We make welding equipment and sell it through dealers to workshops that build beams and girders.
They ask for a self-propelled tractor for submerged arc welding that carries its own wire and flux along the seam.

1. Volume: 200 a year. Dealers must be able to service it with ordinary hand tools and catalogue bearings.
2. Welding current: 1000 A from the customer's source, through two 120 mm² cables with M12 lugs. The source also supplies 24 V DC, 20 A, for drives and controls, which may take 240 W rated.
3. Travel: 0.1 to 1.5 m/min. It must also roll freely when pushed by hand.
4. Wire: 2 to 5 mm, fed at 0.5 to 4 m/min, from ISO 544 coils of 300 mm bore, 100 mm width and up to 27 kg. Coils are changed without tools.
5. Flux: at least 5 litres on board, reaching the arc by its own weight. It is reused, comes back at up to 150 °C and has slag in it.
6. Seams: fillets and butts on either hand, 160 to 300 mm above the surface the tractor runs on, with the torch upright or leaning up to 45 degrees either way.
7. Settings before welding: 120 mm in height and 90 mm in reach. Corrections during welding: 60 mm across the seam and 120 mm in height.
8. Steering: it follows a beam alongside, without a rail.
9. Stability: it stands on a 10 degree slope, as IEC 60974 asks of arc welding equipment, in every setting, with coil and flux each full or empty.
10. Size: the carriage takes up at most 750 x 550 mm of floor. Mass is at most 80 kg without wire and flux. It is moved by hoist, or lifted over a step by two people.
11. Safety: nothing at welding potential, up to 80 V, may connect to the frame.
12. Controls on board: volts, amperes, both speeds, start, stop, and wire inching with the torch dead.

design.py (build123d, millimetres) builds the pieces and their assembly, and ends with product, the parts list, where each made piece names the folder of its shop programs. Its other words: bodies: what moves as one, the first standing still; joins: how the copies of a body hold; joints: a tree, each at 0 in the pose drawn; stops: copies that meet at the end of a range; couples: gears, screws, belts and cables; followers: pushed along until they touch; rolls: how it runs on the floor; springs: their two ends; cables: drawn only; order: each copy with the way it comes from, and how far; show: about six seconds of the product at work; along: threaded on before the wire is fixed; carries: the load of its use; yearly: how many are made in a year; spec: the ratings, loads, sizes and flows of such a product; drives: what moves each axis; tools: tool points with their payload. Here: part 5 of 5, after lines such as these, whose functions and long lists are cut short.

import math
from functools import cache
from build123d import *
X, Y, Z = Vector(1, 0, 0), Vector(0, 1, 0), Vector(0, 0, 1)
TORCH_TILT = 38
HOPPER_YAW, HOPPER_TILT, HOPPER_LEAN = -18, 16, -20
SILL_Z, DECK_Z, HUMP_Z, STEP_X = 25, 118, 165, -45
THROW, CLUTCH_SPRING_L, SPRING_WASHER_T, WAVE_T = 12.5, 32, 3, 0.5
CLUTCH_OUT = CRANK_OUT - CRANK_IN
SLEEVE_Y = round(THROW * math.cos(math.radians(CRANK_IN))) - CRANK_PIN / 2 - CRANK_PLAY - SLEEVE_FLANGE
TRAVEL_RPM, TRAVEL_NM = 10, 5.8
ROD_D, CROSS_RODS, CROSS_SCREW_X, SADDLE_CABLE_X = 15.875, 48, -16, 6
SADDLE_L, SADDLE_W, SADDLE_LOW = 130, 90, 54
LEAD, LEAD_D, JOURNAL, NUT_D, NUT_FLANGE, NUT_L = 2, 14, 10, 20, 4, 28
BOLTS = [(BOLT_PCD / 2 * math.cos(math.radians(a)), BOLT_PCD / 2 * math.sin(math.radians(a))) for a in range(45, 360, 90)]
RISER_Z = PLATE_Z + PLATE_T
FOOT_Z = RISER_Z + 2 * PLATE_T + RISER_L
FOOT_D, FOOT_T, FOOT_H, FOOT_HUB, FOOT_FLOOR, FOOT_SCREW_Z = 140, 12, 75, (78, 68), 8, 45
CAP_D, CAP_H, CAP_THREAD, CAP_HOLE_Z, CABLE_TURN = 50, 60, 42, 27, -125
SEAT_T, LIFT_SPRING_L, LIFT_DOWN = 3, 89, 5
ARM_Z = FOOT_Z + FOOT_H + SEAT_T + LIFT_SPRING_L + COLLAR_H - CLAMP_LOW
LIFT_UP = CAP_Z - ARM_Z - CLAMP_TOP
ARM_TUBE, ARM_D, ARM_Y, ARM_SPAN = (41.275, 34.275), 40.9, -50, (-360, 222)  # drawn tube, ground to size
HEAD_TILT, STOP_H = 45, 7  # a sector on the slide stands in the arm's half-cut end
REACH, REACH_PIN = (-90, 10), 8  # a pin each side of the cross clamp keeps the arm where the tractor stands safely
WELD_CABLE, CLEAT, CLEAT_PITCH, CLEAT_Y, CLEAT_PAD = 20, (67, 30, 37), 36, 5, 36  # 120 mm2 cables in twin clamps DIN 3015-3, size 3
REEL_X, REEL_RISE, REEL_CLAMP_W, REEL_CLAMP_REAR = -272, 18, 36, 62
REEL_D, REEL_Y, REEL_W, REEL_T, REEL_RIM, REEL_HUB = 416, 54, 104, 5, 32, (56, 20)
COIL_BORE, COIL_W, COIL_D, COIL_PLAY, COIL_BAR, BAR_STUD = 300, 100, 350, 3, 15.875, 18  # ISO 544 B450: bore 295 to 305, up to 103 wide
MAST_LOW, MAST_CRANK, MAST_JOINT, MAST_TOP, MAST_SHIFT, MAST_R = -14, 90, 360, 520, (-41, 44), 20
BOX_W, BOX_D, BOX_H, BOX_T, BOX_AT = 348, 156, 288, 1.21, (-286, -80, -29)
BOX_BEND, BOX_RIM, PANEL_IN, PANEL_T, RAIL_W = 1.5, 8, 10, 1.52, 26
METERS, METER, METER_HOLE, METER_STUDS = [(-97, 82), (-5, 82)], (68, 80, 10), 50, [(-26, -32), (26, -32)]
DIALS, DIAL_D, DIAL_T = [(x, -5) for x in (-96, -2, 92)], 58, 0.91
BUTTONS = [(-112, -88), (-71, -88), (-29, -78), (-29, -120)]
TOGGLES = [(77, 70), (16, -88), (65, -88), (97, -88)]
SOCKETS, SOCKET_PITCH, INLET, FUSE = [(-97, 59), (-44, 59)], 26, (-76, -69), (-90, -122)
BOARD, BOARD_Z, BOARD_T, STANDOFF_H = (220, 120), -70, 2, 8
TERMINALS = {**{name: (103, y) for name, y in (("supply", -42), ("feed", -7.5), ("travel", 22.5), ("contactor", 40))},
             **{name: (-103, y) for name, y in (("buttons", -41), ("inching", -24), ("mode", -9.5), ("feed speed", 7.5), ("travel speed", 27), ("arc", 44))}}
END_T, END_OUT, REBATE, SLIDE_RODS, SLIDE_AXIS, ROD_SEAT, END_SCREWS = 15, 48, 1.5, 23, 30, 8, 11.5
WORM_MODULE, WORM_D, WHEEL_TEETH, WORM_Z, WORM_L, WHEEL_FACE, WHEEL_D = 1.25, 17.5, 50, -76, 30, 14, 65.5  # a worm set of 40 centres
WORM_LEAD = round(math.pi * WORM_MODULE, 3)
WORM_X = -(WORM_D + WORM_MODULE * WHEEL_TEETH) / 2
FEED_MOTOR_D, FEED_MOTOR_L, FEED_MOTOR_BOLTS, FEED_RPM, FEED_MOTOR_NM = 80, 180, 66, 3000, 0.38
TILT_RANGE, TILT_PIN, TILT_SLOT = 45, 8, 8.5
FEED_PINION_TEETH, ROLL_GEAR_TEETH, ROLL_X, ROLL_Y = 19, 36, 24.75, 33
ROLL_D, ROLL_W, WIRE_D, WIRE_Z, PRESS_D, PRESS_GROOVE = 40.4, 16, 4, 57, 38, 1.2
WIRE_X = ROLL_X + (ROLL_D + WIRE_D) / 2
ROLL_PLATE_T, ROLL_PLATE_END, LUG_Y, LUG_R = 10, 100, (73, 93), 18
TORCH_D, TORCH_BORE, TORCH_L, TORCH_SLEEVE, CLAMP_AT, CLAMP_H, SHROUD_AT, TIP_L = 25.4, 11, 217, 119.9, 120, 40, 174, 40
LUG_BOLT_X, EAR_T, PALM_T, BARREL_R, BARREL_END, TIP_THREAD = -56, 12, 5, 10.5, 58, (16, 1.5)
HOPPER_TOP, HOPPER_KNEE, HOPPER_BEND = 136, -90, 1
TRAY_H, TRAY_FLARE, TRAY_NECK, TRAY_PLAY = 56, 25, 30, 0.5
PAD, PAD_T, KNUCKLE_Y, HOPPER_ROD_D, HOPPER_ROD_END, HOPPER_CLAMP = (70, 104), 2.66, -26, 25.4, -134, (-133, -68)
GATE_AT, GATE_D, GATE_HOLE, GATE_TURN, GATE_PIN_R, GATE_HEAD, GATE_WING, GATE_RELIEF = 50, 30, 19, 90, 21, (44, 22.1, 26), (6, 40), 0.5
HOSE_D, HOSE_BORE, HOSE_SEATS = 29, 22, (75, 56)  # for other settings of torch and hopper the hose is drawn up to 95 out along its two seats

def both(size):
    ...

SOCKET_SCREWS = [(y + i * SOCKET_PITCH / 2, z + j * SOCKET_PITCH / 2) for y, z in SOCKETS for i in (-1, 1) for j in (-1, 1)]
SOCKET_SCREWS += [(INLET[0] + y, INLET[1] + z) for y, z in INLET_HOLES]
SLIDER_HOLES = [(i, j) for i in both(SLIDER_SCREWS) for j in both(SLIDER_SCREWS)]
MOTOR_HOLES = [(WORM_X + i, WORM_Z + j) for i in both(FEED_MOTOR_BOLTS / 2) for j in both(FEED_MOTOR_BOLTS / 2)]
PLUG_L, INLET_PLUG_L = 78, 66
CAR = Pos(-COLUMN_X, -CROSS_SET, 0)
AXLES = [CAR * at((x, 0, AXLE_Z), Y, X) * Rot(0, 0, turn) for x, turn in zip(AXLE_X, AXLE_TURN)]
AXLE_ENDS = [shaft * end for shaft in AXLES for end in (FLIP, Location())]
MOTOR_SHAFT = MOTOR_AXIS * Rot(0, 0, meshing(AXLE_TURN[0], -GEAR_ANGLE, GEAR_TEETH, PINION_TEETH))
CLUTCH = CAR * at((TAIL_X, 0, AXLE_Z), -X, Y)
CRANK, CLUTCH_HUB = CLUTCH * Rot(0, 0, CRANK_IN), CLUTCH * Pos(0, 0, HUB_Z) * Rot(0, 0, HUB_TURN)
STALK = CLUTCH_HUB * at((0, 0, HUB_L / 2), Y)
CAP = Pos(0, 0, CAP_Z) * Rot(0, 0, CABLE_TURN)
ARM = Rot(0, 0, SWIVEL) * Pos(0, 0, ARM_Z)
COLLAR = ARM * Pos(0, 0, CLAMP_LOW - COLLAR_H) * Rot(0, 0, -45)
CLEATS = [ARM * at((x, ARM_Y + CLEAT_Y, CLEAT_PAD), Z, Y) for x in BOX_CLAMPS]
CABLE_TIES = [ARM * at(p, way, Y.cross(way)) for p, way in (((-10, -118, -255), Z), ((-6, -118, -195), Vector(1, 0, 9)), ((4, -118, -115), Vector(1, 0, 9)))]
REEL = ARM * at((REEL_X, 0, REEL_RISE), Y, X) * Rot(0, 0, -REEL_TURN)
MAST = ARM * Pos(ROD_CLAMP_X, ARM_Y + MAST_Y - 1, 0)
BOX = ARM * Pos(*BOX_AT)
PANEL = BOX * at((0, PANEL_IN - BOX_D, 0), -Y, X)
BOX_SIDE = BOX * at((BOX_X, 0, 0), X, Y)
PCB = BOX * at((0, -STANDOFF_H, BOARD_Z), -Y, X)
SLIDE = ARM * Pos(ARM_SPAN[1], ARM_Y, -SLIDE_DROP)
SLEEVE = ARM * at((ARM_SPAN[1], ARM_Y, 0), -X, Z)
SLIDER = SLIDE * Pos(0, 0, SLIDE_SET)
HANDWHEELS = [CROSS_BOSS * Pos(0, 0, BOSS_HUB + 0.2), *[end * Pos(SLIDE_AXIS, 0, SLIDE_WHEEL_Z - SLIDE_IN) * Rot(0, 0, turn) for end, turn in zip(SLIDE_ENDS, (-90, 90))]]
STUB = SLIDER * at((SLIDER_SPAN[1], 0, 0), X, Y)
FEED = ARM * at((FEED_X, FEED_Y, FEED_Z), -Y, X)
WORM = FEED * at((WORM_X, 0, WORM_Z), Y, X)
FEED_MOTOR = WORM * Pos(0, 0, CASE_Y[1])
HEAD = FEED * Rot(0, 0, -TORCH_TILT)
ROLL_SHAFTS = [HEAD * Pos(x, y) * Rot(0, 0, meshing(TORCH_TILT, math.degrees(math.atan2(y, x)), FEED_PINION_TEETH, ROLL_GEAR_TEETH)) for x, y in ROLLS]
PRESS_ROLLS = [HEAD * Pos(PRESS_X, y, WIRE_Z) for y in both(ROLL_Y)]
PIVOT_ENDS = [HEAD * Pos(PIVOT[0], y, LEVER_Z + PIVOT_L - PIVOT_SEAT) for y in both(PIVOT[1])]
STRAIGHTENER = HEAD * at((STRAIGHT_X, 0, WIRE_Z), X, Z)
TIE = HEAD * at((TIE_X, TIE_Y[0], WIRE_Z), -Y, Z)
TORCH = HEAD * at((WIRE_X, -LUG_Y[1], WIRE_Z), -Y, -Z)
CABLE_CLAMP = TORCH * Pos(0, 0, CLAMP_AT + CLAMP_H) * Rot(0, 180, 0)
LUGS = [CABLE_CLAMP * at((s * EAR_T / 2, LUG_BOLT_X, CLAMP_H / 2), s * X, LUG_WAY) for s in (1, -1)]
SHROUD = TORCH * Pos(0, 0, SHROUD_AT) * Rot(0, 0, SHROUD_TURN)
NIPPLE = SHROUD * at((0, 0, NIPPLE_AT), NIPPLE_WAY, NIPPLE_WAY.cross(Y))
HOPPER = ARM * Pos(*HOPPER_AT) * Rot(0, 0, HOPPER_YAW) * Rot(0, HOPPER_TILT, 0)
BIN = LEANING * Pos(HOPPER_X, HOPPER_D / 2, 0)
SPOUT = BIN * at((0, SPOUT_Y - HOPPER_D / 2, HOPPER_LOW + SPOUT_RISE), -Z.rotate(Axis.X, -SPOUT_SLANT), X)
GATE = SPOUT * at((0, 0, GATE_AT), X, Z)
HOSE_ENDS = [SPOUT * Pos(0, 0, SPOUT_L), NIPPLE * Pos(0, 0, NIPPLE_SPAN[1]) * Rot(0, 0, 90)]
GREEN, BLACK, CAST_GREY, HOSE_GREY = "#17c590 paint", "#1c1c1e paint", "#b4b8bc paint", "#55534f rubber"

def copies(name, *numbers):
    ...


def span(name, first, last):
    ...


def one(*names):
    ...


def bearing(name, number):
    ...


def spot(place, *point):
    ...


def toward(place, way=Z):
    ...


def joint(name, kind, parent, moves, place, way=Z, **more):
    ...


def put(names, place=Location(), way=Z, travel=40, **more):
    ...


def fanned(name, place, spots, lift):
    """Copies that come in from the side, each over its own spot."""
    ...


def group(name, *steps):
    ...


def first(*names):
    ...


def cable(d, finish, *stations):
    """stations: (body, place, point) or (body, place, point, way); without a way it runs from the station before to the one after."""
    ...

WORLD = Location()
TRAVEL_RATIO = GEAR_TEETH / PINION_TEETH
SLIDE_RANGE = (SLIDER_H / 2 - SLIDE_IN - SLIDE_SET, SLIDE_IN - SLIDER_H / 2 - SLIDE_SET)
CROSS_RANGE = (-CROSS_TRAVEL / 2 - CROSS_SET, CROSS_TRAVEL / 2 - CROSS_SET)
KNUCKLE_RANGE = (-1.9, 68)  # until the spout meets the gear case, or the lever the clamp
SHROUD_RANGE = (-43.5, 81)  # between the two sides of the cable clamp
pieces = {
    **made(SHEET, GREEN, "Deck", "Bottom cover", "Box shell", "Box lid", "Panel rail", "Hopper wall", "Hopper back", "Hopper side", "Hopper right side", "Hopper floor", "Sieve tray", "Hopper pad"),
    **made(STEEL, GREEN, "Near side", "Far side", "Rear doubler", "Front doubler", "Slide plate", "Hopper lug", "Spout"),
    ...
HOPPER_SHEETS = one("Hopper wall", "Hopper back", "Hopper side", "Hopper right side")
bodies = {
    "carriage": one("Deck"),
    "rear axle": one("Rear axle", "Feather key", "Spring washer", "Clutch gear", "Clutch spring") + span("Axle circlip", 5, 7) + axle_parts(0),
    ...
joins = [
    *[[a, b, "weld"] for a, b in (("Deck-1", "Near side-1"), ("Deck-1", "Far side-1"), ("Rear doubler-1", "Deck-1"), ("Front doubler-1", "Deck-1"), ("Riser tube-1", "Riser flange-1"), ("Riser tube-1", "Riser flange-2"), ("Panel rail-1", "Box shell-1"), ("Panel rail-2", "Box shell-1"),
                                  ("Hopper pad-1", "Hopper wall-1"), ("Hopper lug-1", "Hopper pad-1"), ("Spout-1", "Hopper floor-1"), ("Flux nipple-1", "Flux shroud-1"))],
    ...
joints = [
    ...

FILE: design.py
    # Reach sets the balance. At either end, raised and swung any way, with reel and hopper each full or empty and 3 kg of cable in the rear cleat, it stands on a slope of 10 degrees
    joint("reach", "slide", "cross clamp", "arm", ARM * Pos(0, ARM_Y, 0), X, range=list(REACH), holds_by=["Cross clamp-1", "Arm-1"]),
    joint("reel", "hinge", "arm", "reel", REEL, holds_by=["Drag washer-1", "Reel bush-2"]),
    joint("head tilt", "hinge", "arm", "slide", SLEEVE, -Z, range=[-HEAD_TILT, HEAD_TILT], holds_by=["Tilt sleeve-1", "Arm-1"]),
    joint("slide handwheel", "hinge", "slide", "slide screw", SLIDE * Pos(SLIDE_AXIS, 0, 0), range=[-360 * mm / LEAD for mm in SLIDE_RANGE[::-1]], holds_by=["Lead nut-2", "Slide screw-1"]),  # the thread locks itself
    joint("vertical slide", "slide", "slide", "gear case", SLIDER, range=list(SLIDE_RANGE)),
    joint("hopper tilt", "hinge", "gear case", "hopper rod", HOPPER, Y, after={"hopper knuckle": -HOPPER_LEAN}, holds_by=["Hopper clamp-1", "Hopper rod-1"]),  # the rod may also be drawn along its clamp
    joint("hopper knuckle", "hinge", "hopper rod", "hopper", HOPPER * Pos(0, KNUCKLE_Y, 0), X, range=list(KNUCKLE_RANGE), holds_by=["Hopper lug-1", "Hopper rod-1"]),
    joint("sieve", "slide", "hopper", "sieve", BIN * Pos(0, 0, HOPPER_TOP), range=[0, TRAY_NECK + 10], loose=True),
    joint("flux gate", "hinge", "hopper", "flux gate", GATE, range=[0, GATE_TURN], holds_by=["Gate ring-1", "Spout-1"]),
    joint("worm", "hinge", "gear case", "worm", WORM),
    joint("wire feed", "hinge", "gear case", "feed shaft", FEED),
    joint("torch tilt", "hinge", "gear case", "roll head", FEED, range=[TORCH_TILT - TILT_RANGE, TORCH_TILT + TILT_RANGE], holds_by=["Clamp ring-1", "Swivel flange-1"]),  # the roll gears walk round their pinion as it tilts
    joint("shroud", "hinge", "roll head", "shroud", SHROUD, holds_by=["Thumb screw-1", "Torch tube-1"], range=list(SHROUD_RANGE)),  # it is turned until the nipple points at the spout
    joint("lower roll", "hinge", "roll head", "lower roll", ROLL_SHAFTS[0]),
    joint("upper roll", "hinge", "roll head", "upper roll", ROLL_SHAFTS[1]),
    joint("lower pressure roll", "hinge", "roll head", "lower pressure roll", PRESS_ROLLS[0]),
    joint("upper pressure roll", "hinge", "roll head", "upper pressure roll", PRESS_ROLLS[1]),
    joint("straightener roll", "hinge", "roll head", "straightener roll", STRAIGHTENER, X),
]


def axle_steps(k):
    shaft, clips, keys = AXLES[k], copies("Axle circlip", 2 * k + 1, 2 * k + 2), span("Axle key", 3 * k + 1, 3 * k + 3)
    clutch = [put("Axle circlip-6", shaft, Z, 170), put("Clutch gear-1", shaft, Z, 170), put("Axle circlip-7", shaft, Z, 150), put("Feather key-1", shaft, X), put("Dog sleeve-1", shaft, -Z, 220),
              put("Clutch spring-1", shaft, -Z, 200), put("Spring washer-1", shaft, -Z, 160), put("Axle circlip-5", shaft, -Z, 150)]
    name = ("rear axle", "front axle")[k]
    steps = [group(name, first(name.capitalize() + "-1"), *clutch * (k == 0), put(keys[2], shaft, X), put(f"Sprocket-{k + 1}", shaft, Z, 90), put(f"Sprocket screw-{k + 1}", shaft, Y, 15), put(clips[0], shaft, -Z, 60), put(clips[1], shaft, Z, 60)),
             put("@" + name, WORLD, -Z, 120)]
    for end in (2 * k + 1, 2 * k + 2):
        out = AXLE_ENDS[end - 1]
        steps += [group(f"housing {end}", first(f"Bearing housing-{end}"), put(bearing("Axle bearing", end), out, -Z, 20)), put(f"@housing {end}", out, Z, 60), put(span("Housing screw", 3 * end - 2, 3 * end), out, Z, 20),
                  put(keys[end - 2 * k - 1], out, X, 10), group(f"wheel {end}", first(f"Wheel-{end}"), put(f"Tyre-{end}", out)), put(f"@wheel {end}", out, Z, 50), *[put(f"End {part}-{end}", out) for part in ("washer", "lock washer", "screw")]]
    return steps


def roll_steps(k):
    shaft = ROLL_SHAFTS[k - 1]
    return [put(bearing("Roll bearing", k), HEAD, Z, 90),
            group(f"roll {k}", first(f"Roll shaft-{k}"), put(f"Roll gear-{k}", shaft, -Z), put(f"Small key-{k}", shaft, X, 10), put(f"Feed roll-{k}", shaft), put(f"Small circlip-{k + 2}", shaft)),
            put(f"@roll {k}", HEAD, Z, 90)]

order = [
    group("frame", first("Deck-1"), put("Rear doubler-1", WORLD, X), put("Front doubler-1", WORLD, -X), put("Near side-1", WORLD, -Y), put("Far side-1", WORLD, Y)), first("@frame"),
    put("Handle-1", WORLD, -X), put("Handle-2", WORLD, X), put(copies("Handle screw", 1, 2), WORLD, X, 25), put(copies("Handle screw", 3, 4), WORLD, -X, 25),
    group("cross saddle", first("Cross saddle-1"), put("Lead nut-1", WORLD, Y), put(copies("Saddle bush", 1, 2), WORLD, -Y), put(copies("Saddle bush", 3, 4), WORLD, Y),
          put(copies("Cross rod", 1, 2), WORLD, -Y, 220)), put("@cross saddle", WORLD, -Z, 110),
    put(copies("Rod screw", 1, 2), WORLD, -Y), put(copies("Rod screw", 3, 4), WORLD, Y), put("Cross screw-1", WORLD, Y, 190), put("Shaft boss-1", WORLD, Y, 70), put(copies("Cross boss screw", 1, 2), WORLD, Y),
    put("Handwheel-1", WORLD, Y), put("Handwheel screw-1", HANDWHEELS[0], X, 12),
    put("Clutch boss-1", CLUTCH), put(copies("Clutch boss screw", 1, 2), CLUTCH), group("crank", first("Clutch shaft-1"), put("Clutch pin-1", CLUTCH, -Z), put("Stop pin-1", CRANK, X, 15)), {"put": ["@crank"], "path": [[58, 0, 0], [0, 0, -70]]},
    group("travel motor", first("Motor hanger-1"), put(one("Travel motor", "Travel motor shaft"), WORLD, -Y, 60), put(span("Travel motor screw", 1, 4), WORLD, Y), put("Motor key-1", MOTOR_SHAFT, X, 10)),
    put("@travel motor", WORLD, -Z, 150), put(span("Hanger screw", 1, 4)),
    put("Wave washer-1", CLUTCH), put("Clutch hub-1", CLUTCH), put("Clutch stalk-1", STALK, Z, 15), put("Ball knob-1", STALK, Z, 15),
    *axle_steps(0), put("Travel pinion-1", WORLD, Y, 28), put("Small circlip-1", WORLD, Y, 20), *axle_steps(1), {"put": ["Chain-1"], "in_place": "opened"},
    put("Bottom cover-1", WORLD, -Z), put(copies("Cover screw", 1, 2), WORLD, -Y, 8), put(copies("Cover screw", 3, 4), WORLD, Y, 8),
    put("Bar bracket-1", WORLD, Z, 70), put(span("Bracket screw", 1, 3), WORLD, -X, 16), put(copies("Bar angle", 1, 2), WORLD, X), put(span("Bracket screw", 4, 7), WORLD, X), put(copies("Guide bar", 1, 2)),
    put(span("Bar washer", 1, 4)), put(span("Bar screw", 1, 4)),
    put("Slide plate-1"), put(span("Plate screw", 1, 4)),
    group("riser", first("Riser flange-1"), put("Riser tube-1"), put("Riser flange-2")), put("@riser"), *fanned("Riser washer", WORLD, BOLTS, 40), *fanned("Riser bolt", WORLD, BOLTS, 60),
    group("column", first("Column foot-1"), put("Column-1", WORLD, Z, 80), put("Foot screw-1", WORLD, -Y)), put("@column"), put(span("Foot bolt", 1, 4)), *fanned("Foot nut", WORLD, BOLTS, -20),
    put("Spring seat-1", travel=360), put("Lift spring-1", travel=360), put("Height collar-1", travel=270), put("Collar screw-1", COLLAR, X),
    put("Cross clamp-1", travel=260), put(copies("Column clamp screw", 1, 2), ARM, Y), put("Column cap-1"), put("Grommet-1", CAP, X), put("Lifting eye-1"),
    group("arm", first("Arm-1"), put("Reach pin-1", WORLD, -Z, 50), put("Arm key-1", WORLD, -Z)), put("@arm", ARM, -X, 320), put("Reach pin-2", WORLD, Z, 55), put("Pinch screw-1"),
    put("Box clamp-1", ARM, -X, 250), put("Pinch screw-2", WORLD, -Z), put("Reel clamp-1", ARM, -X, 120), put(copies("Pinch screw", 4, 5), ARM, Y), put("Box clamp-2", ARM, -X), put("Pinch screw-3", WORLD, -Z),
    put(copies("Cable cleat", 1, 2)), put(copies("Cleat screw", 1, 2), travel=55),
    group("box", first("Box shell-1"), put(copies("Panel rail", 1, 2), travel=BOX_H), put(span("Clinch nut", 1, 4), BOX, Y, 10), put(span("Standoff", 1, 6), BOX, Y, 15)), put("@box", BOX, -Y), put(span("Box screw", 1, 4), BOX, -Y, 20),
    put("Control board-1", BOX, -Y, 160), put(span("Board screw", 1, 6), BOX, -Y, 20), put(copies("Motor socket", 1, 2) + one("Control socket", "Fuse holder"), BOX_SIDE, Z, 38), put(span("Socket screw", 1, len(SOCKET_SCREWS)), BOX_SIDE, Z, 15),
    put("Panel nut-5", BOX_SIDE, -Z),
    group("panel", first("Panel-1"), *[put([f"Meter-{k}", f"Meter glass-{k}", f"Meter pointer-{k}"], PANEL, Z, 50) for k in (1, 2)], put(span("Meter nut", 1, 4), PANEL, -Z, 15),
          put(span("Potentiometer", 1, 3) + span("Toggle switch", 1, 4), PANEL, -Z), put(span("Dial", 1, 3), PANEL), put(span("Potentiometer nut", 1, 3) + span("Panel nut", 1, 4), PANEL), put(span("Dial knob", 1, 3), PANEL),
          *[put([f"Button barrel-{k}", cap], PANEL) for k, cap in enumerate(copies("Inching button", 1, 2) + one("Stop button", "Start button"), 1)], put(span("Contact block", 1, 4), PANEL, -Z)),
    put("@panel", travel=BOX_H + 10), put(span("Panel screw", 1, 4), PANEL),
    group("lid", first("Box lid-1"), put(copies("Clinch nut", 5, 6), BOX, X, 10), put(copies("Clinch nut", 7, 8), BOX, -X, 10)), put("@lid"), put(copies("Panel screw", 5, 6), BOX, -X), put(copies("Panel screw", 7, 8), BOX, X),
    put(copies("Motor plug", 1, 2) + one("Control plug"), BOX_SIDE, Z, 18),
    put("Reel axle-1", REEL),
    group("reel", first("Reel side-1"), put("Reel bush-1", REEL, -Z), put(span("Coil bar", 1, 4), REEL), put(span("Reel screw", 1, 4), REEL, -Z), put("Wire coil-1", REEL, Z, 130),
          group("outer side", first("Reel side-2"), put("Reel bush-2", REEL)), put("@outer side", REEL), put(span("Wing nut", 1, 4), REEL)),
    put("@reel", REEL, Z, 220), put("Drag washer-1", REEL, Z, 60), put("Drag spring-1", REEL, Z, 60), put("Reel nut-1", REEL),
    put("Mast clamp-1", ARM, X, 70), put("Mast clamp screw-1"), put("Lower mast-1"), put("Mast screw-1", ARM, -Y), put("Upper mast-1"), put("Mast joint screw-1", ARM, -Y), put("Wire eye-1"),
    group("slider", first("Slider-1"), {"put": ["Lead nut-2"], "path": [toward(SLIDE, Z * -25), toward(SLIDE, X * -40)]}, put(copies("Slide rod", 1, 2), travel=200), put("Slide screw-1", WORLD, -Z, 230), put("Slide shim-1", travel=50),
          group("top end", first("Slide end-1"), put("Slide bush-1", WORLD, -Z)), put("@top end", travel=50), group("bottom end", first("Slide end-2"), put("Slide bush-2")), put("@bottom end", WORLD, -Z, 50)),
    group("slide", first("Slide back-1"), put("Tilt sleeve-1", SLEEVE), put(span("Sleeve screw", 1, 4), SLEEVE), put("@slider", SLIDE, X), put(span("Slide screw bolt", 1, 4), SLEEVE),
          put("Handwheel-2"), put("Handwheel-3", WORLD, -Z), put(copies("Handwheel screw", 2, 3), SLIDE, -Y)),
    put("@slide", ARM, X), put("Dog screw-1", ARM, -Y, 15), put("Pinch screw-6"),
    group("gear case", first("Gear case-1"), put(copies("Level screw", 1, 2), FEED, -X, 12), put("Head stub-1", STUB, -Z), put(copies("Stub bolt", 1, 2), STUB, -Z, 55), put(copies("Dowel", 1, 2), FEED), put(bearing("Case bearing", 2), FEED, Z, 90),
          put("Grease nipple-1", FEED, X), put(bearing("Worm bearing", 1), WORM, Z, 150),
          group("feed shaft", first("Feed shaft-1"), put("Wheel key-1", FEED, X), put("Worm wheel-1", FEED, -Z, 50), put("Wheel shim-1", FEED, -Z)),
          put("@feed shaft", FEED, Z, 90),
          group("worm", first("Worm-1"), put(bearing("Case bearing", 1), WORM), put("Worm circlip-1", WORM)), put("@worm", WORM, Z, 150, lead=WORM_LEAD, at=spot(WORM)),
          group("cover", first("Case cover-1"), put("Tilt pin-1", FEED), put("Clamp ring-1", FEED), put("Swivel flange-1", FEED), put(span("Swivel screw", 1, 4), FEED, -Z), put(bearing("Case bearing", 3), FEED, -Z), put("Shaft seal-1", FEED)),
          put("@cover", FEED, Z, 70), put(span("Case screw", 1, 6), FEED), put(one("Feed motor flange", "Feed motor can", "Feed motor cap", "Feed motor rotor")), *fanned("Feed motor screw", ARM, [(x - WORM_X, WORM_Z - z) for x, z in MOTOR_HOLES], 25)),
    put("@gear case", STUB), *fanned("Stub screw", STUB, SLIDER_HOLES, 21),
    put("Pinion key-1", FEED, X, 10), put("Feed pinion-1", FEED), put("Small circlip-2", FEED), put("Insulator-1", FEED),
    group("roll head", first("Roll plate-1"), put(copies("Dowel", 3, 4), HEAD), put("Wire guide-1", HEAD, Y), put("Lug screw-1", HEAD, Y), put("Torch tube-1", TORCH), put("Wire guide-2", HEAD, Y, 25),
          put(copies("Lever pivot", 1, 2), HEAD), group("straightener", first("Straightener fork-1"), put(one("Straightener roll", "Straightener hub"), HEAD, -X), put("Straightener pin-1", HEAD)), put("@straightener", HEAD, -X)),
    put("@roll head", HEAD), put("Short bush-1", HEAD, Z, 20), put("Tilt washer-1", HEAD, Z, 20), put("Short tilt screw-1", HEAD, Z, 90),
    put("Long bush-1", HEAD), put("Tilt washer-2", HEAD), put("Long tilt screw-1", HEAD, Z, 60), *roll_steps(1), *roll_steps(2),
    group("hood", first("Roll hood-1"), put(bearing("Hood bearing", 1), HEAD, -Z, 90), put(bearing("Hood bearing", 2), HEAD, -Z, 90), put(copies("Hood plug", 1, 2), HEAD)),
    put("@hood", HEAD, Z, 90, aside={f"Straightener {part}-1": toward(HEAD, X * 13.1) for part in ("fork", "roll", "hub", "pin")}),
    put(copies("Hood screw", 1, 2), HEAD),
    put("Straightener screw-1", HEAD, X), put("Straightener lock-1", HEAD),
    group("lower lever", first("Lower lever-1"), put(["Pressure roll-1", "Pressure roll hub-1"], HEAD, -X), put("Roll pin-1", HEAD)),
    put("@lower lever", HEAD, Z, 50, turn={"at": spot(PIVOT_ENDS[0]), "axis": toward(HEAD), "angle": -6}), put("Pivot washer-1", HEAD), put("Pivot screw-1", HEAD),
    group("upper lever", first("Upper lever-1"), put(["Pressure roll-2", "Pressure roll hub-2"], HEAD, -X), put("Roll pin-2", HEAD)),
    put("@upper lever", HEAD, Z, 50, turn={"at": spot(PIVOT_ENDS[1]), "axis": toward(HEAD), "angle": 6}), put("Pivot washer-2", HEAD), put("Pivot screw-2", HEAD),
    put("Tie rod-1", HEAD, X), put("Tie pin-1", HEAD), put("Spring cup-1", TIE, Z, 70), put("Pressure spring-1", TIE, Z, 70), put("Pressure knob-1", TIE),
    put("Torch sleeve-1", TORCH, Z, 220), put("Cable clamp-1", TORCH, Z, 100), put(copies("Cable clamp screw", 1, 2), CABLE_CLAMP, X), put("Cable lug-1", LUGS[0]), put("Cable lug-2", LUGS[1]), put("Lug bolt-1", LUGS[0]), put("Lug lock washer-1", LUGS[1]), put("Lug nut-1", LUGS[1]),
    put("Contact tip-1", TORCH), group("shroud", first("Flux shroud-1"), put("Flux nipple-1", NIPPLE, Z, 60), put("Shroud bush-1", SHROUD, -Z),
                                       group("lower hose end", first("Flux hose end-1"), put("Hose clip-2", NIPPLE, Z, 25)), put("@lower hose end", NIPPLE, Z, 60)),
    {"put": ["@shroud"], "path": [toward(TORCH, Z * 95), toward(SHROUD, X * 100)]}, put("Thumb screw-1", SHROUD, -X),
    put("Hopper shelf-1"), put(copies("Shelf screw", 1, 2)), group("hopper foot", first("Hopper foot-1"), put("Hopper clamp-1"), put(copies("Hopper clamp screw", 1, 2), WORLD, -Z)), put("@hopper foot"),
    *[{"put": [name], "path": [toward(ARM, Z * lift), toward(ARM, X * 50)]} for name, lift in (("Hopper washer-1", 3), ("Hopper bolt-1", 17))],
    put("Hopper rod-1", HOPPER, Y, 90), put("Rod plug-1", HOPPER, -Y, 15), put("Star knob-1"),
    group("hopper", first("Hopper wall-1"), put("Hopper pad-1", BIN, -Y), put("Hopper lug-1", BIN, -Y), put(HOPPER_SHEETS[2:], BIN, Y), put("Hopper back-1", BIN, Y), put("Hopper floor-1", SPOUT), put("Spout-1", SPOUT),
          group("upper hose end", first("Flux hose-1"), put("Hose clip-1", SPOUT, Z, 25)), put("@upper hose end", SPOUT, Z, 80)),
    put("@hopper", BIN, Y, 90),
    put("Clamping lever-1", HOPPER, X), put("Stop pin-2", GATE), group("gate", first("Flux gate-1"), put("Gate ring-1", GATE, -Z)), put("@gate", GATE, Z, 50), put("Gate circlip-1", GATE, -Z),
    put("Sieve tray-1", BIN),
]


def inside(d, finish, start, end):
    """A lead in the control box, between two (place, point, way out)."""
    return cable(d, finish, ("arm", *start), ("arm", *end[:2], -end[2]))


def terminal(name, side=0):
    x, y = TERMINALS[name]
    return PCB, (x, y + side, BOARD_T + 12), Z


def behind(spot_, deep, side=0):
    return PANEL, (spot_[0] + side, spot_[1], -PANEL_T - deep), -Z


def pin(spot_, deep, side=0):
    return BOX_SIDE, (spot_[0], spot_[1] + side, -deep), -Z


def along(body, *points):
    """Stations in the arm's axes."""
    return [(body, ARM, p) for p in points]


PLUG_ENDS = [("arm", BOX_SIDE, (y + side, z, PLUG_L), Z) for (y, z), side in ((SOCKETS[0], 4), (SOCKETS[0], -4), (SOCKETS[1], 0))]
WIRE_LINE = [("roll head", HEAD, (WIRE_X, y, WIRE_Z), -Y) for y in (LUG_Y[1] + 4, -LUG_Y[1] - TORCH_L - TIP_L - 30)]
COIL_R = (COIL_D + WIRE_D) / 2
TIE_LOOP = [(tuple(X * s * WELD_CABLE / 2 + X.rotate(Axis.Z, a) * (WELD_CABLE / 2 + 1.5)), Y.rotate(Axis.Z, a)) for s, a in ((1, -90), (1, 0), (1, 90), (-1, 90), (-1, 180), (-1, 270), (1, 270))]

# Supply: 24 V DC, 20 A, from the welding source by the control cable, through the 16 A fuse to the board's supply terminal; it takes 10 A rated, and 12 A at both current limits.
# Buttons terminal, behind a 0.5 A resettable fuse: Stop (NC) feeds Start and the inching buttons, so it cuts both motors, whatever runs them. Start pulls in a holding relay, which locks inching out.
# Inching terminal: down and up, each through the other's NC contact. They work only the feed relays, through diodes: the torch stays dead and the carriage stands.
# Mode terminal: the third toggle, weld or travel only. Contactor terminal: 24 V, 0.1 A to the source, by a second such fuse and its own relay, which drops 0.45 s after the braked wire, to burn it back.
# Feed motor, 6.5 A, limited to 7.7: armature regulator with load compensation and slow run-in, 16 A run and reversing relays, feed terminal, front plug, feed cable.
# Travel motor, 3.3 A, limited to 3.85: a second such regulator, 16 A relay, travel terminal, the fourth toggle for its direction, rear plug, travel cable down the column.
# 5 V, 6 mA: each regulator's reference, for its knob. The second toggle puts the feed knob on that (steady feed) or on the arc voltage, by a linear optocoupler, 0.155 V for each volt over 12.6 (feed that holds the arc's length).
# Voltmeter and arc terminal: white sense lead from the torch, by the front plug. Ammeter, first knob and first toggle: to the source's shunt and set point, by the control cable.
# Welding current, up to 1000 A at 20 to 45 V: the source's two 120 mm2 cables, 500 A each without pause, through two cleats on the arm to the torch. There is no encoder or fan.
cables = [
    cable(8, "black rubber", PLUG_ENDS[0], ("arm", ARM, (-2, -173, -4), -Z), *along("arm", (-22, -170, -170), (-20, -168, -280), (40, -165, -330), (82, -148, -270), (50, -128, -115), (76, -104, -8), (128, -80, 48), (190, -38, 60)),
          *along("slide", (240, 12, 66)), *along("gear case", (276, 16, 130), (290, 8, 204)), ("gear case", FEED_MOTOR, (-36, 21, FEED_MOTOR_L - 16), Vector(12, -7, 0))),
    cable(6, "white plastic", PLUG_ENDS[1], ("arm", ARM, (-10, -182, 4), -Z), *along("arm", (-40, -182, -150), (-32, -180, -270), (42, -177, -332), (92, -156, -265), (58, -138, -110), (86, -112, -8), (136, -84, 38), (192, -44, 48)),
          *along("slide", (240, 8, 54), (296, -4, 96)), *along("gear case", (312, -62, 122), (352, -94, 122), (446, -186, 100)), *along("roll head", (450, -216, 26), (402, -216, -61), (337, -206, -140), (256, -214, -150), (238, -214, -192)),
          ("roll head", LUGS[0], (0, 0, 12), -Z)),
    cable(6.5, "black rubber", PLUG_ENDS[2], ("arm", ARM, (-10, -128, 4), -Z), *along("arm", (-24, -136, -80), (-48, -142, -220), (10, -146, -320), (66, -136, -265), (38, -114, -120)), *along("cross clamp", (66, -92, -20), (70, -82, 36)),
          *along("column", (64, -62, 110), (48, -70, 176)), ("column", CAP, (CAP_D / 2 + 6, 0, CAP_HOLE_Z), -X), ("column", CAP, (CAP_D / 2 - 9, 0, CAP_HOLE_Z), -X), ("column", CAP, (-6, 0, CAP_HOLE_Z - 22), -Z),
          ("column", WORLD, (SADDLE_CABLE_X, 0, RISER_Z), -Z), ("column", WORLD, (SADDLE_CABLE_X, 0, SADDLE_LOW + 2), -Z), ("column", WORLD, (SADDLE_CABLE_X - 16, 16, SILL_Z + 8), Y - X),
          ("carriage", CAR, (-30, 40, SILL_Z + 8), -X - Y), ("carriage", CAR, (-80, -60, SILL_Z + 10), -Y), ("carriage", CAR, (-96, -105, 80), Z)),
    *[cable(WELD_CABLE, "#3a3a3c rubber", ("roll head", lug, (BARREL_END, 0, BARREL_R), X), *along("roll head", (122 + 6 * s, 14 * s - 170, -232 - 4 * s)), *along("cross clamp", (62 + 4 * s, 10 * s - 156, -308 - 8 * s), (12 - 4 * s, 10 * s - 134, -312 - 8 * s)),
            *[("cross clamp", tie, (-s * WELD_CABLE / 2, 0, 0), Z) for tie in CABLE_TIES], *along("cross clamp", (16 - 10 * s, -118, -20), (4 - 10 * s, -96 - 6 * s, 58 - 4 * s)),
            *along("arm", (-66, -52 - 11 * s, 68)), *[("arm", cleat, (-s * CLEAT_PITCH / 2, y, CLEAT[2] / 2), Y) for cleat in CLEATS for y in both(CLEAT[1] / 2)],
            *along("arm", (-480, -40 - 12 * s, -40)), *along("carriage", (-500, 20 - 12 * s, -400)), ("carriage", ARM, (-540 - 12 * s, 170, WELD_CABLE / 2 - ARM_Z), Y))
      for lug, s in zip(LUGS, (-1, 1))],
    *[cable(3, "white plastic", *[("cross clamp", tie, *station) for station in TIE_LOOP]) for tie in CABLE_TIES],  # cable ties
    cable(12, "black rubber", ("arm", BOX_SIDE, (*INLET, INLET_PLUG_L), Z), ("arm", ARM, (-4, -154, -142), -Z), *along("arm", (-50, -134, -250), (-170, -90, -300)), *along("carriage", (-400, -20, -400)), ("carriage", ARM, (-500, 140, 6 - ARM_Z), Y)),
    cable(WIRE_D, "copper", ("arm", ARM, (REEL_X - COIL_R, REEL_Y + REEL_W / 2, REEL_RISE), Z), *along("arm", (-400, 85, 330), (-170, 5, 560)), ("arm", MAST, (MAST_SHIFT[0] - 14, MAST_SHIFT[1], MAST_TOP + 32), X),
          ("arm", MAST, (MAST_SHIFT[0] + 14, MAST_SHIFT[1], MAST_TOP + 32), X), *along("arm", (232, -58, 535)), *along("gear case", (370, -118, 355), (462, -156, 192)), *along("roll head", (504, -165, 64)), *WIRE_LINE),
    inside(3, "red plastic", pin(INLET, 14, -6), pin(FUSE, 34)), inside(3, "red plastic", pin(FUSE, 30, 4), terminal("supply", -2.5)), inside(3, "blue plastic", pin(INLET, 14, -2), terminal("supply", 2.5)),
    inside(4, "grey plastic", pin(INLET, 14, 3), terminal("contactor")),
    *[inside(5, "grey plastic", *ends) for ends in ((terminal("feed"), pin(SOCKETS[0], 12)), (terminal("travel"), behind(TOGGLES[3], 28, -5)), (behind(TOGGLES[3], 28, 5), pin(SOCKETS[1], 12)))],
    *[inside(3.5, "grey plastic", terminal(name), behind(dial, 10)) for name, dial in (("feed speed", DIALS[1]), ("travel speed", DIALS[2]))],
    *[inside(3, "grey plastic", terminal("buttons", side), behind(button, 50)) for side, button in zip((4, -4), BUTTONS[2:])],
    *[inside(3, "grey plastic", terminal("inching", side), behind(button, 50)) for side, button in zip((4, -4), BUTTONS[:2])],
    *[inside(3, "grey plastic", *ends) for ends in ((behind(BUTTONS[0], 50, 8), behind(BUTTONS[1], 50, -8)), (terminal("mode"), behind(TOGGLES[2], 28)), (terminal("feed speed", -7), behind(TOGGLES[1], 28, -5)),
                                                    (behind(TOGGLES[1], 28, 5), behind(DIALS[1], 10, 6)), (terminal("arc"), behind(METERS[1], 40, -12)))],
    *[inside(3, "grey plastic", start, pin(INLET, 14, 8)) for start in (behind(DIALS[0], 10), behind(METERS[0], 40, 12), behind(METERS[1], 40, 12), behind(TOGGLES[0], 28))],
    inside(2, "white plastic", behind(METERS[1], 40, -12), pin(SOCKETS[0], 12, 6)),
    cable(HOSE_D, HOSE_GREY, ("hopper", HOSE_ENDS[0], (0, 0, 0), Z), ("roll head", HOSE_ENDS[1], (0, 0, 0), -Z)),  # the flux hose, from the spout to the shroud
]

product = {
    "name": "Submerged arc welding tractor MZ-1",
    "yearly": 200,
    "pieces": pieces,
    "bodies": bodies,
    "joins": joins,
    "joints": joints,
    "stops": [
        *[{"joint": "clutch", "at": angle, "between": ["Stop pin-1", "Clutch boss-1"]} for angle in (0, CLUTCH_OUT)],
        *[{"joint": "flux gate", "at": angle, "between": ["Flux gate-1", "Stop pin-2"]} for angle in (0, GATE_TURN)],
        *[{"joint": "cross slide", "at": mm, "between": ["Cross saddle-1", "Deck-1"]} for mm in CROSS_RANGE],
        {"joint": "height collar.slide", "at": -LIFT_DOWN, "between": ["Height collar-1", "Spring seat-1"]}, {"joint": "column.slide", "at": LIFT_UP, "between": ["Cross clamp-1", "Column cap-1"]},
        *[{"joint": "reach", "at": mm, "between": [f"Reach pin-{k}", "Cross clamp-1"]} for mm, k in zip(REACH, (2, 1))],
        *[{"joint": "head tilt", "at": angle, "between": ["Slide back-1", "Arm-1"]} for angle in both(HEAD_TILT)],
        *[{"joint": "hopper knuckle", "at": angle, "between": one(*pair)} for angle, pair in zip(KNUCKLE_RANGE, (("Spout", "Gear case"), ("Clamping lever", "Hopper clamp")))],
        *[{"joint": "shroud", "at": angle, "between": pair} for angle, pair in zip(SHROUD_RANGE, (["Hose clip-2", "Lug bolt-1"], one("Thumb screw", "Cable clamp")))],
        {"joint": "vertical slide", "at": SLIDE_RANGE[0], "between": ["Slider-1", "Slide end-2"]}, {"joint": "vertical slide", "at": SLIDE_RANGE[1], "between": ["Slider-1", "Slide end-1"]},
        *[{"joint": "torch tilt", "at": TORCH_TILT + angle, "between": ["Clamp ring-1", "Tilt pin-1"]} for angle in both(TILT_RANGE)],
    ],
    "couples": [
        {"follows": "travel pinion", "drive": "travel", "ratio": -TRAVEL_RATIO, "between": ["Travel pinion-1", "Clutch gear-1"]},
        {"follows": "front axle", "drive": "travel", "between": ["Sprocket-2", "Sprocket-1"], "belt": "Chain-1"},
        {"follows": "cross slide", "drive": "cross handwheel", "ratio": LEAD / 360, "between": ["Lead nut-1", "Cross screw-1"]},
        {"follows": "vertical slide", "drive": "slide handwheel", "ratio": -LEAD / 360, "between": ["Lead nut-2", "Slide screw-1"]},
        {"follows": "worm", "drive": "wire feed", "ratio": WHEEL_TEETH, "between": ["Worm-1", "Worm wheel-1"]},
        *[{"follows": name, "drive": "wire feed", "ratio": -FEED_PINION_TEETH / ROLL_GEAR_TEETH, "between": [f"Roll gear-{k}", "Feed pinion-1"]} for k, name in ((1, "lower roll"), (2, "upper roll"))],
    ],
    "followers": [{"joint": "dog sleeve", "between": ["Dog sleeve-1", "Clutch pin-1"], "toward": 1}, {"joint": "height collar.slide", "between": ["Height collar-1", "Cross clamp-1"], "toward": 1}],
    "springs": [
        {"copy": "Clutch spring-1", "from": ["rear axle", spot(AXLES[0], 0, 0, SLEEVE_Y - CLUTCH_SPRING_L)], "to": ["dog sleeve", spot(AXLES[0], 0, 0, SLEEVE_Y)]},
        {"copy": "Lift spring-1", "from": ["column", [0, 0, FOOT_Z + FOOT_H + SEAT_T]], "to": ["height collar", spot(COLLAR)]},
    ],
    "rolls": {"along": [1, 0, 0], "wheels": [["travel", "Tyre-1"], ["travel", "Tyre-2"], ["front axle", "Tyre-3"], ["front axle", "Tyre-4"]], "driven_by": "travel"},
    "drives": [  # at full speed it travels 1.5 m/min and feeds 4 m/min of wire; the peaks are the regulators' current limits
        {"joint": "travel", "by": one("Travel motor", "Travel motor shaft"), "rated": round(TRAVEL_NM * TRAVEL_RATIO * 0.95), "peak": 18, "speed": round(6 * TRAVEL_RPM / TRAVEL_RATIO, 1)},
        {"joint": "wire feed", "by": one("Feed motor can", "Feed motor rotor"), "rated": round(FEED_MOTOR_NM * WHEEL_TEETH * 0.52), "peak": 12, "speed": 6 * FEED_RPM / WHEEL_TEETH},
    ],
    "tools": [{"on": "Contact tip-1", "at": spot(TORCH, 0, 0, TORCH_L + TIP_L), "payload_kg": 3}],  # the hanging welding cables
    "cables": cables,
    "order": order,
    "show": [
        {"move": {"slide handwheel": -3600, "head tilt": 10, "hopper knuckle": 4}, "seconds": 1},
        {"move": {"column.slide": 40, "column.turn": -20, "torch tilt": 46, "shroud": 28, "hopper tilt": -32, "hopper knuckle": 10, "reach": -30}, "seconds": 1.5},
        {"move": {"column.slide": 0, "column.turn": 0, "torch tilt": 0, "shroud": 0, "hopper tilt": 0, "hopper knuckle": 0, "reach": 0, "head tilt": 0, "slide handwheel": 0, "cross handwheel": -1800}, "seconds": 1.5},
        {"move": {"travel": 240, "wire feed": 2160, "reel": 130, "lower pressure roll": 1200, "upper pressure roll": 1200}, "seconds": 3.5, "steady": True},
    ],
    "carries": [{"on": span("Coil bar", 1, 4), "newtons": 130}, {"on": ["Hopper floor-1"], "newtons": 75}],  # the rest of a 27 kg coil, and 6 l of flux
    "spec": {"grams": 61000, "volts": 24, "watts": 240},
}
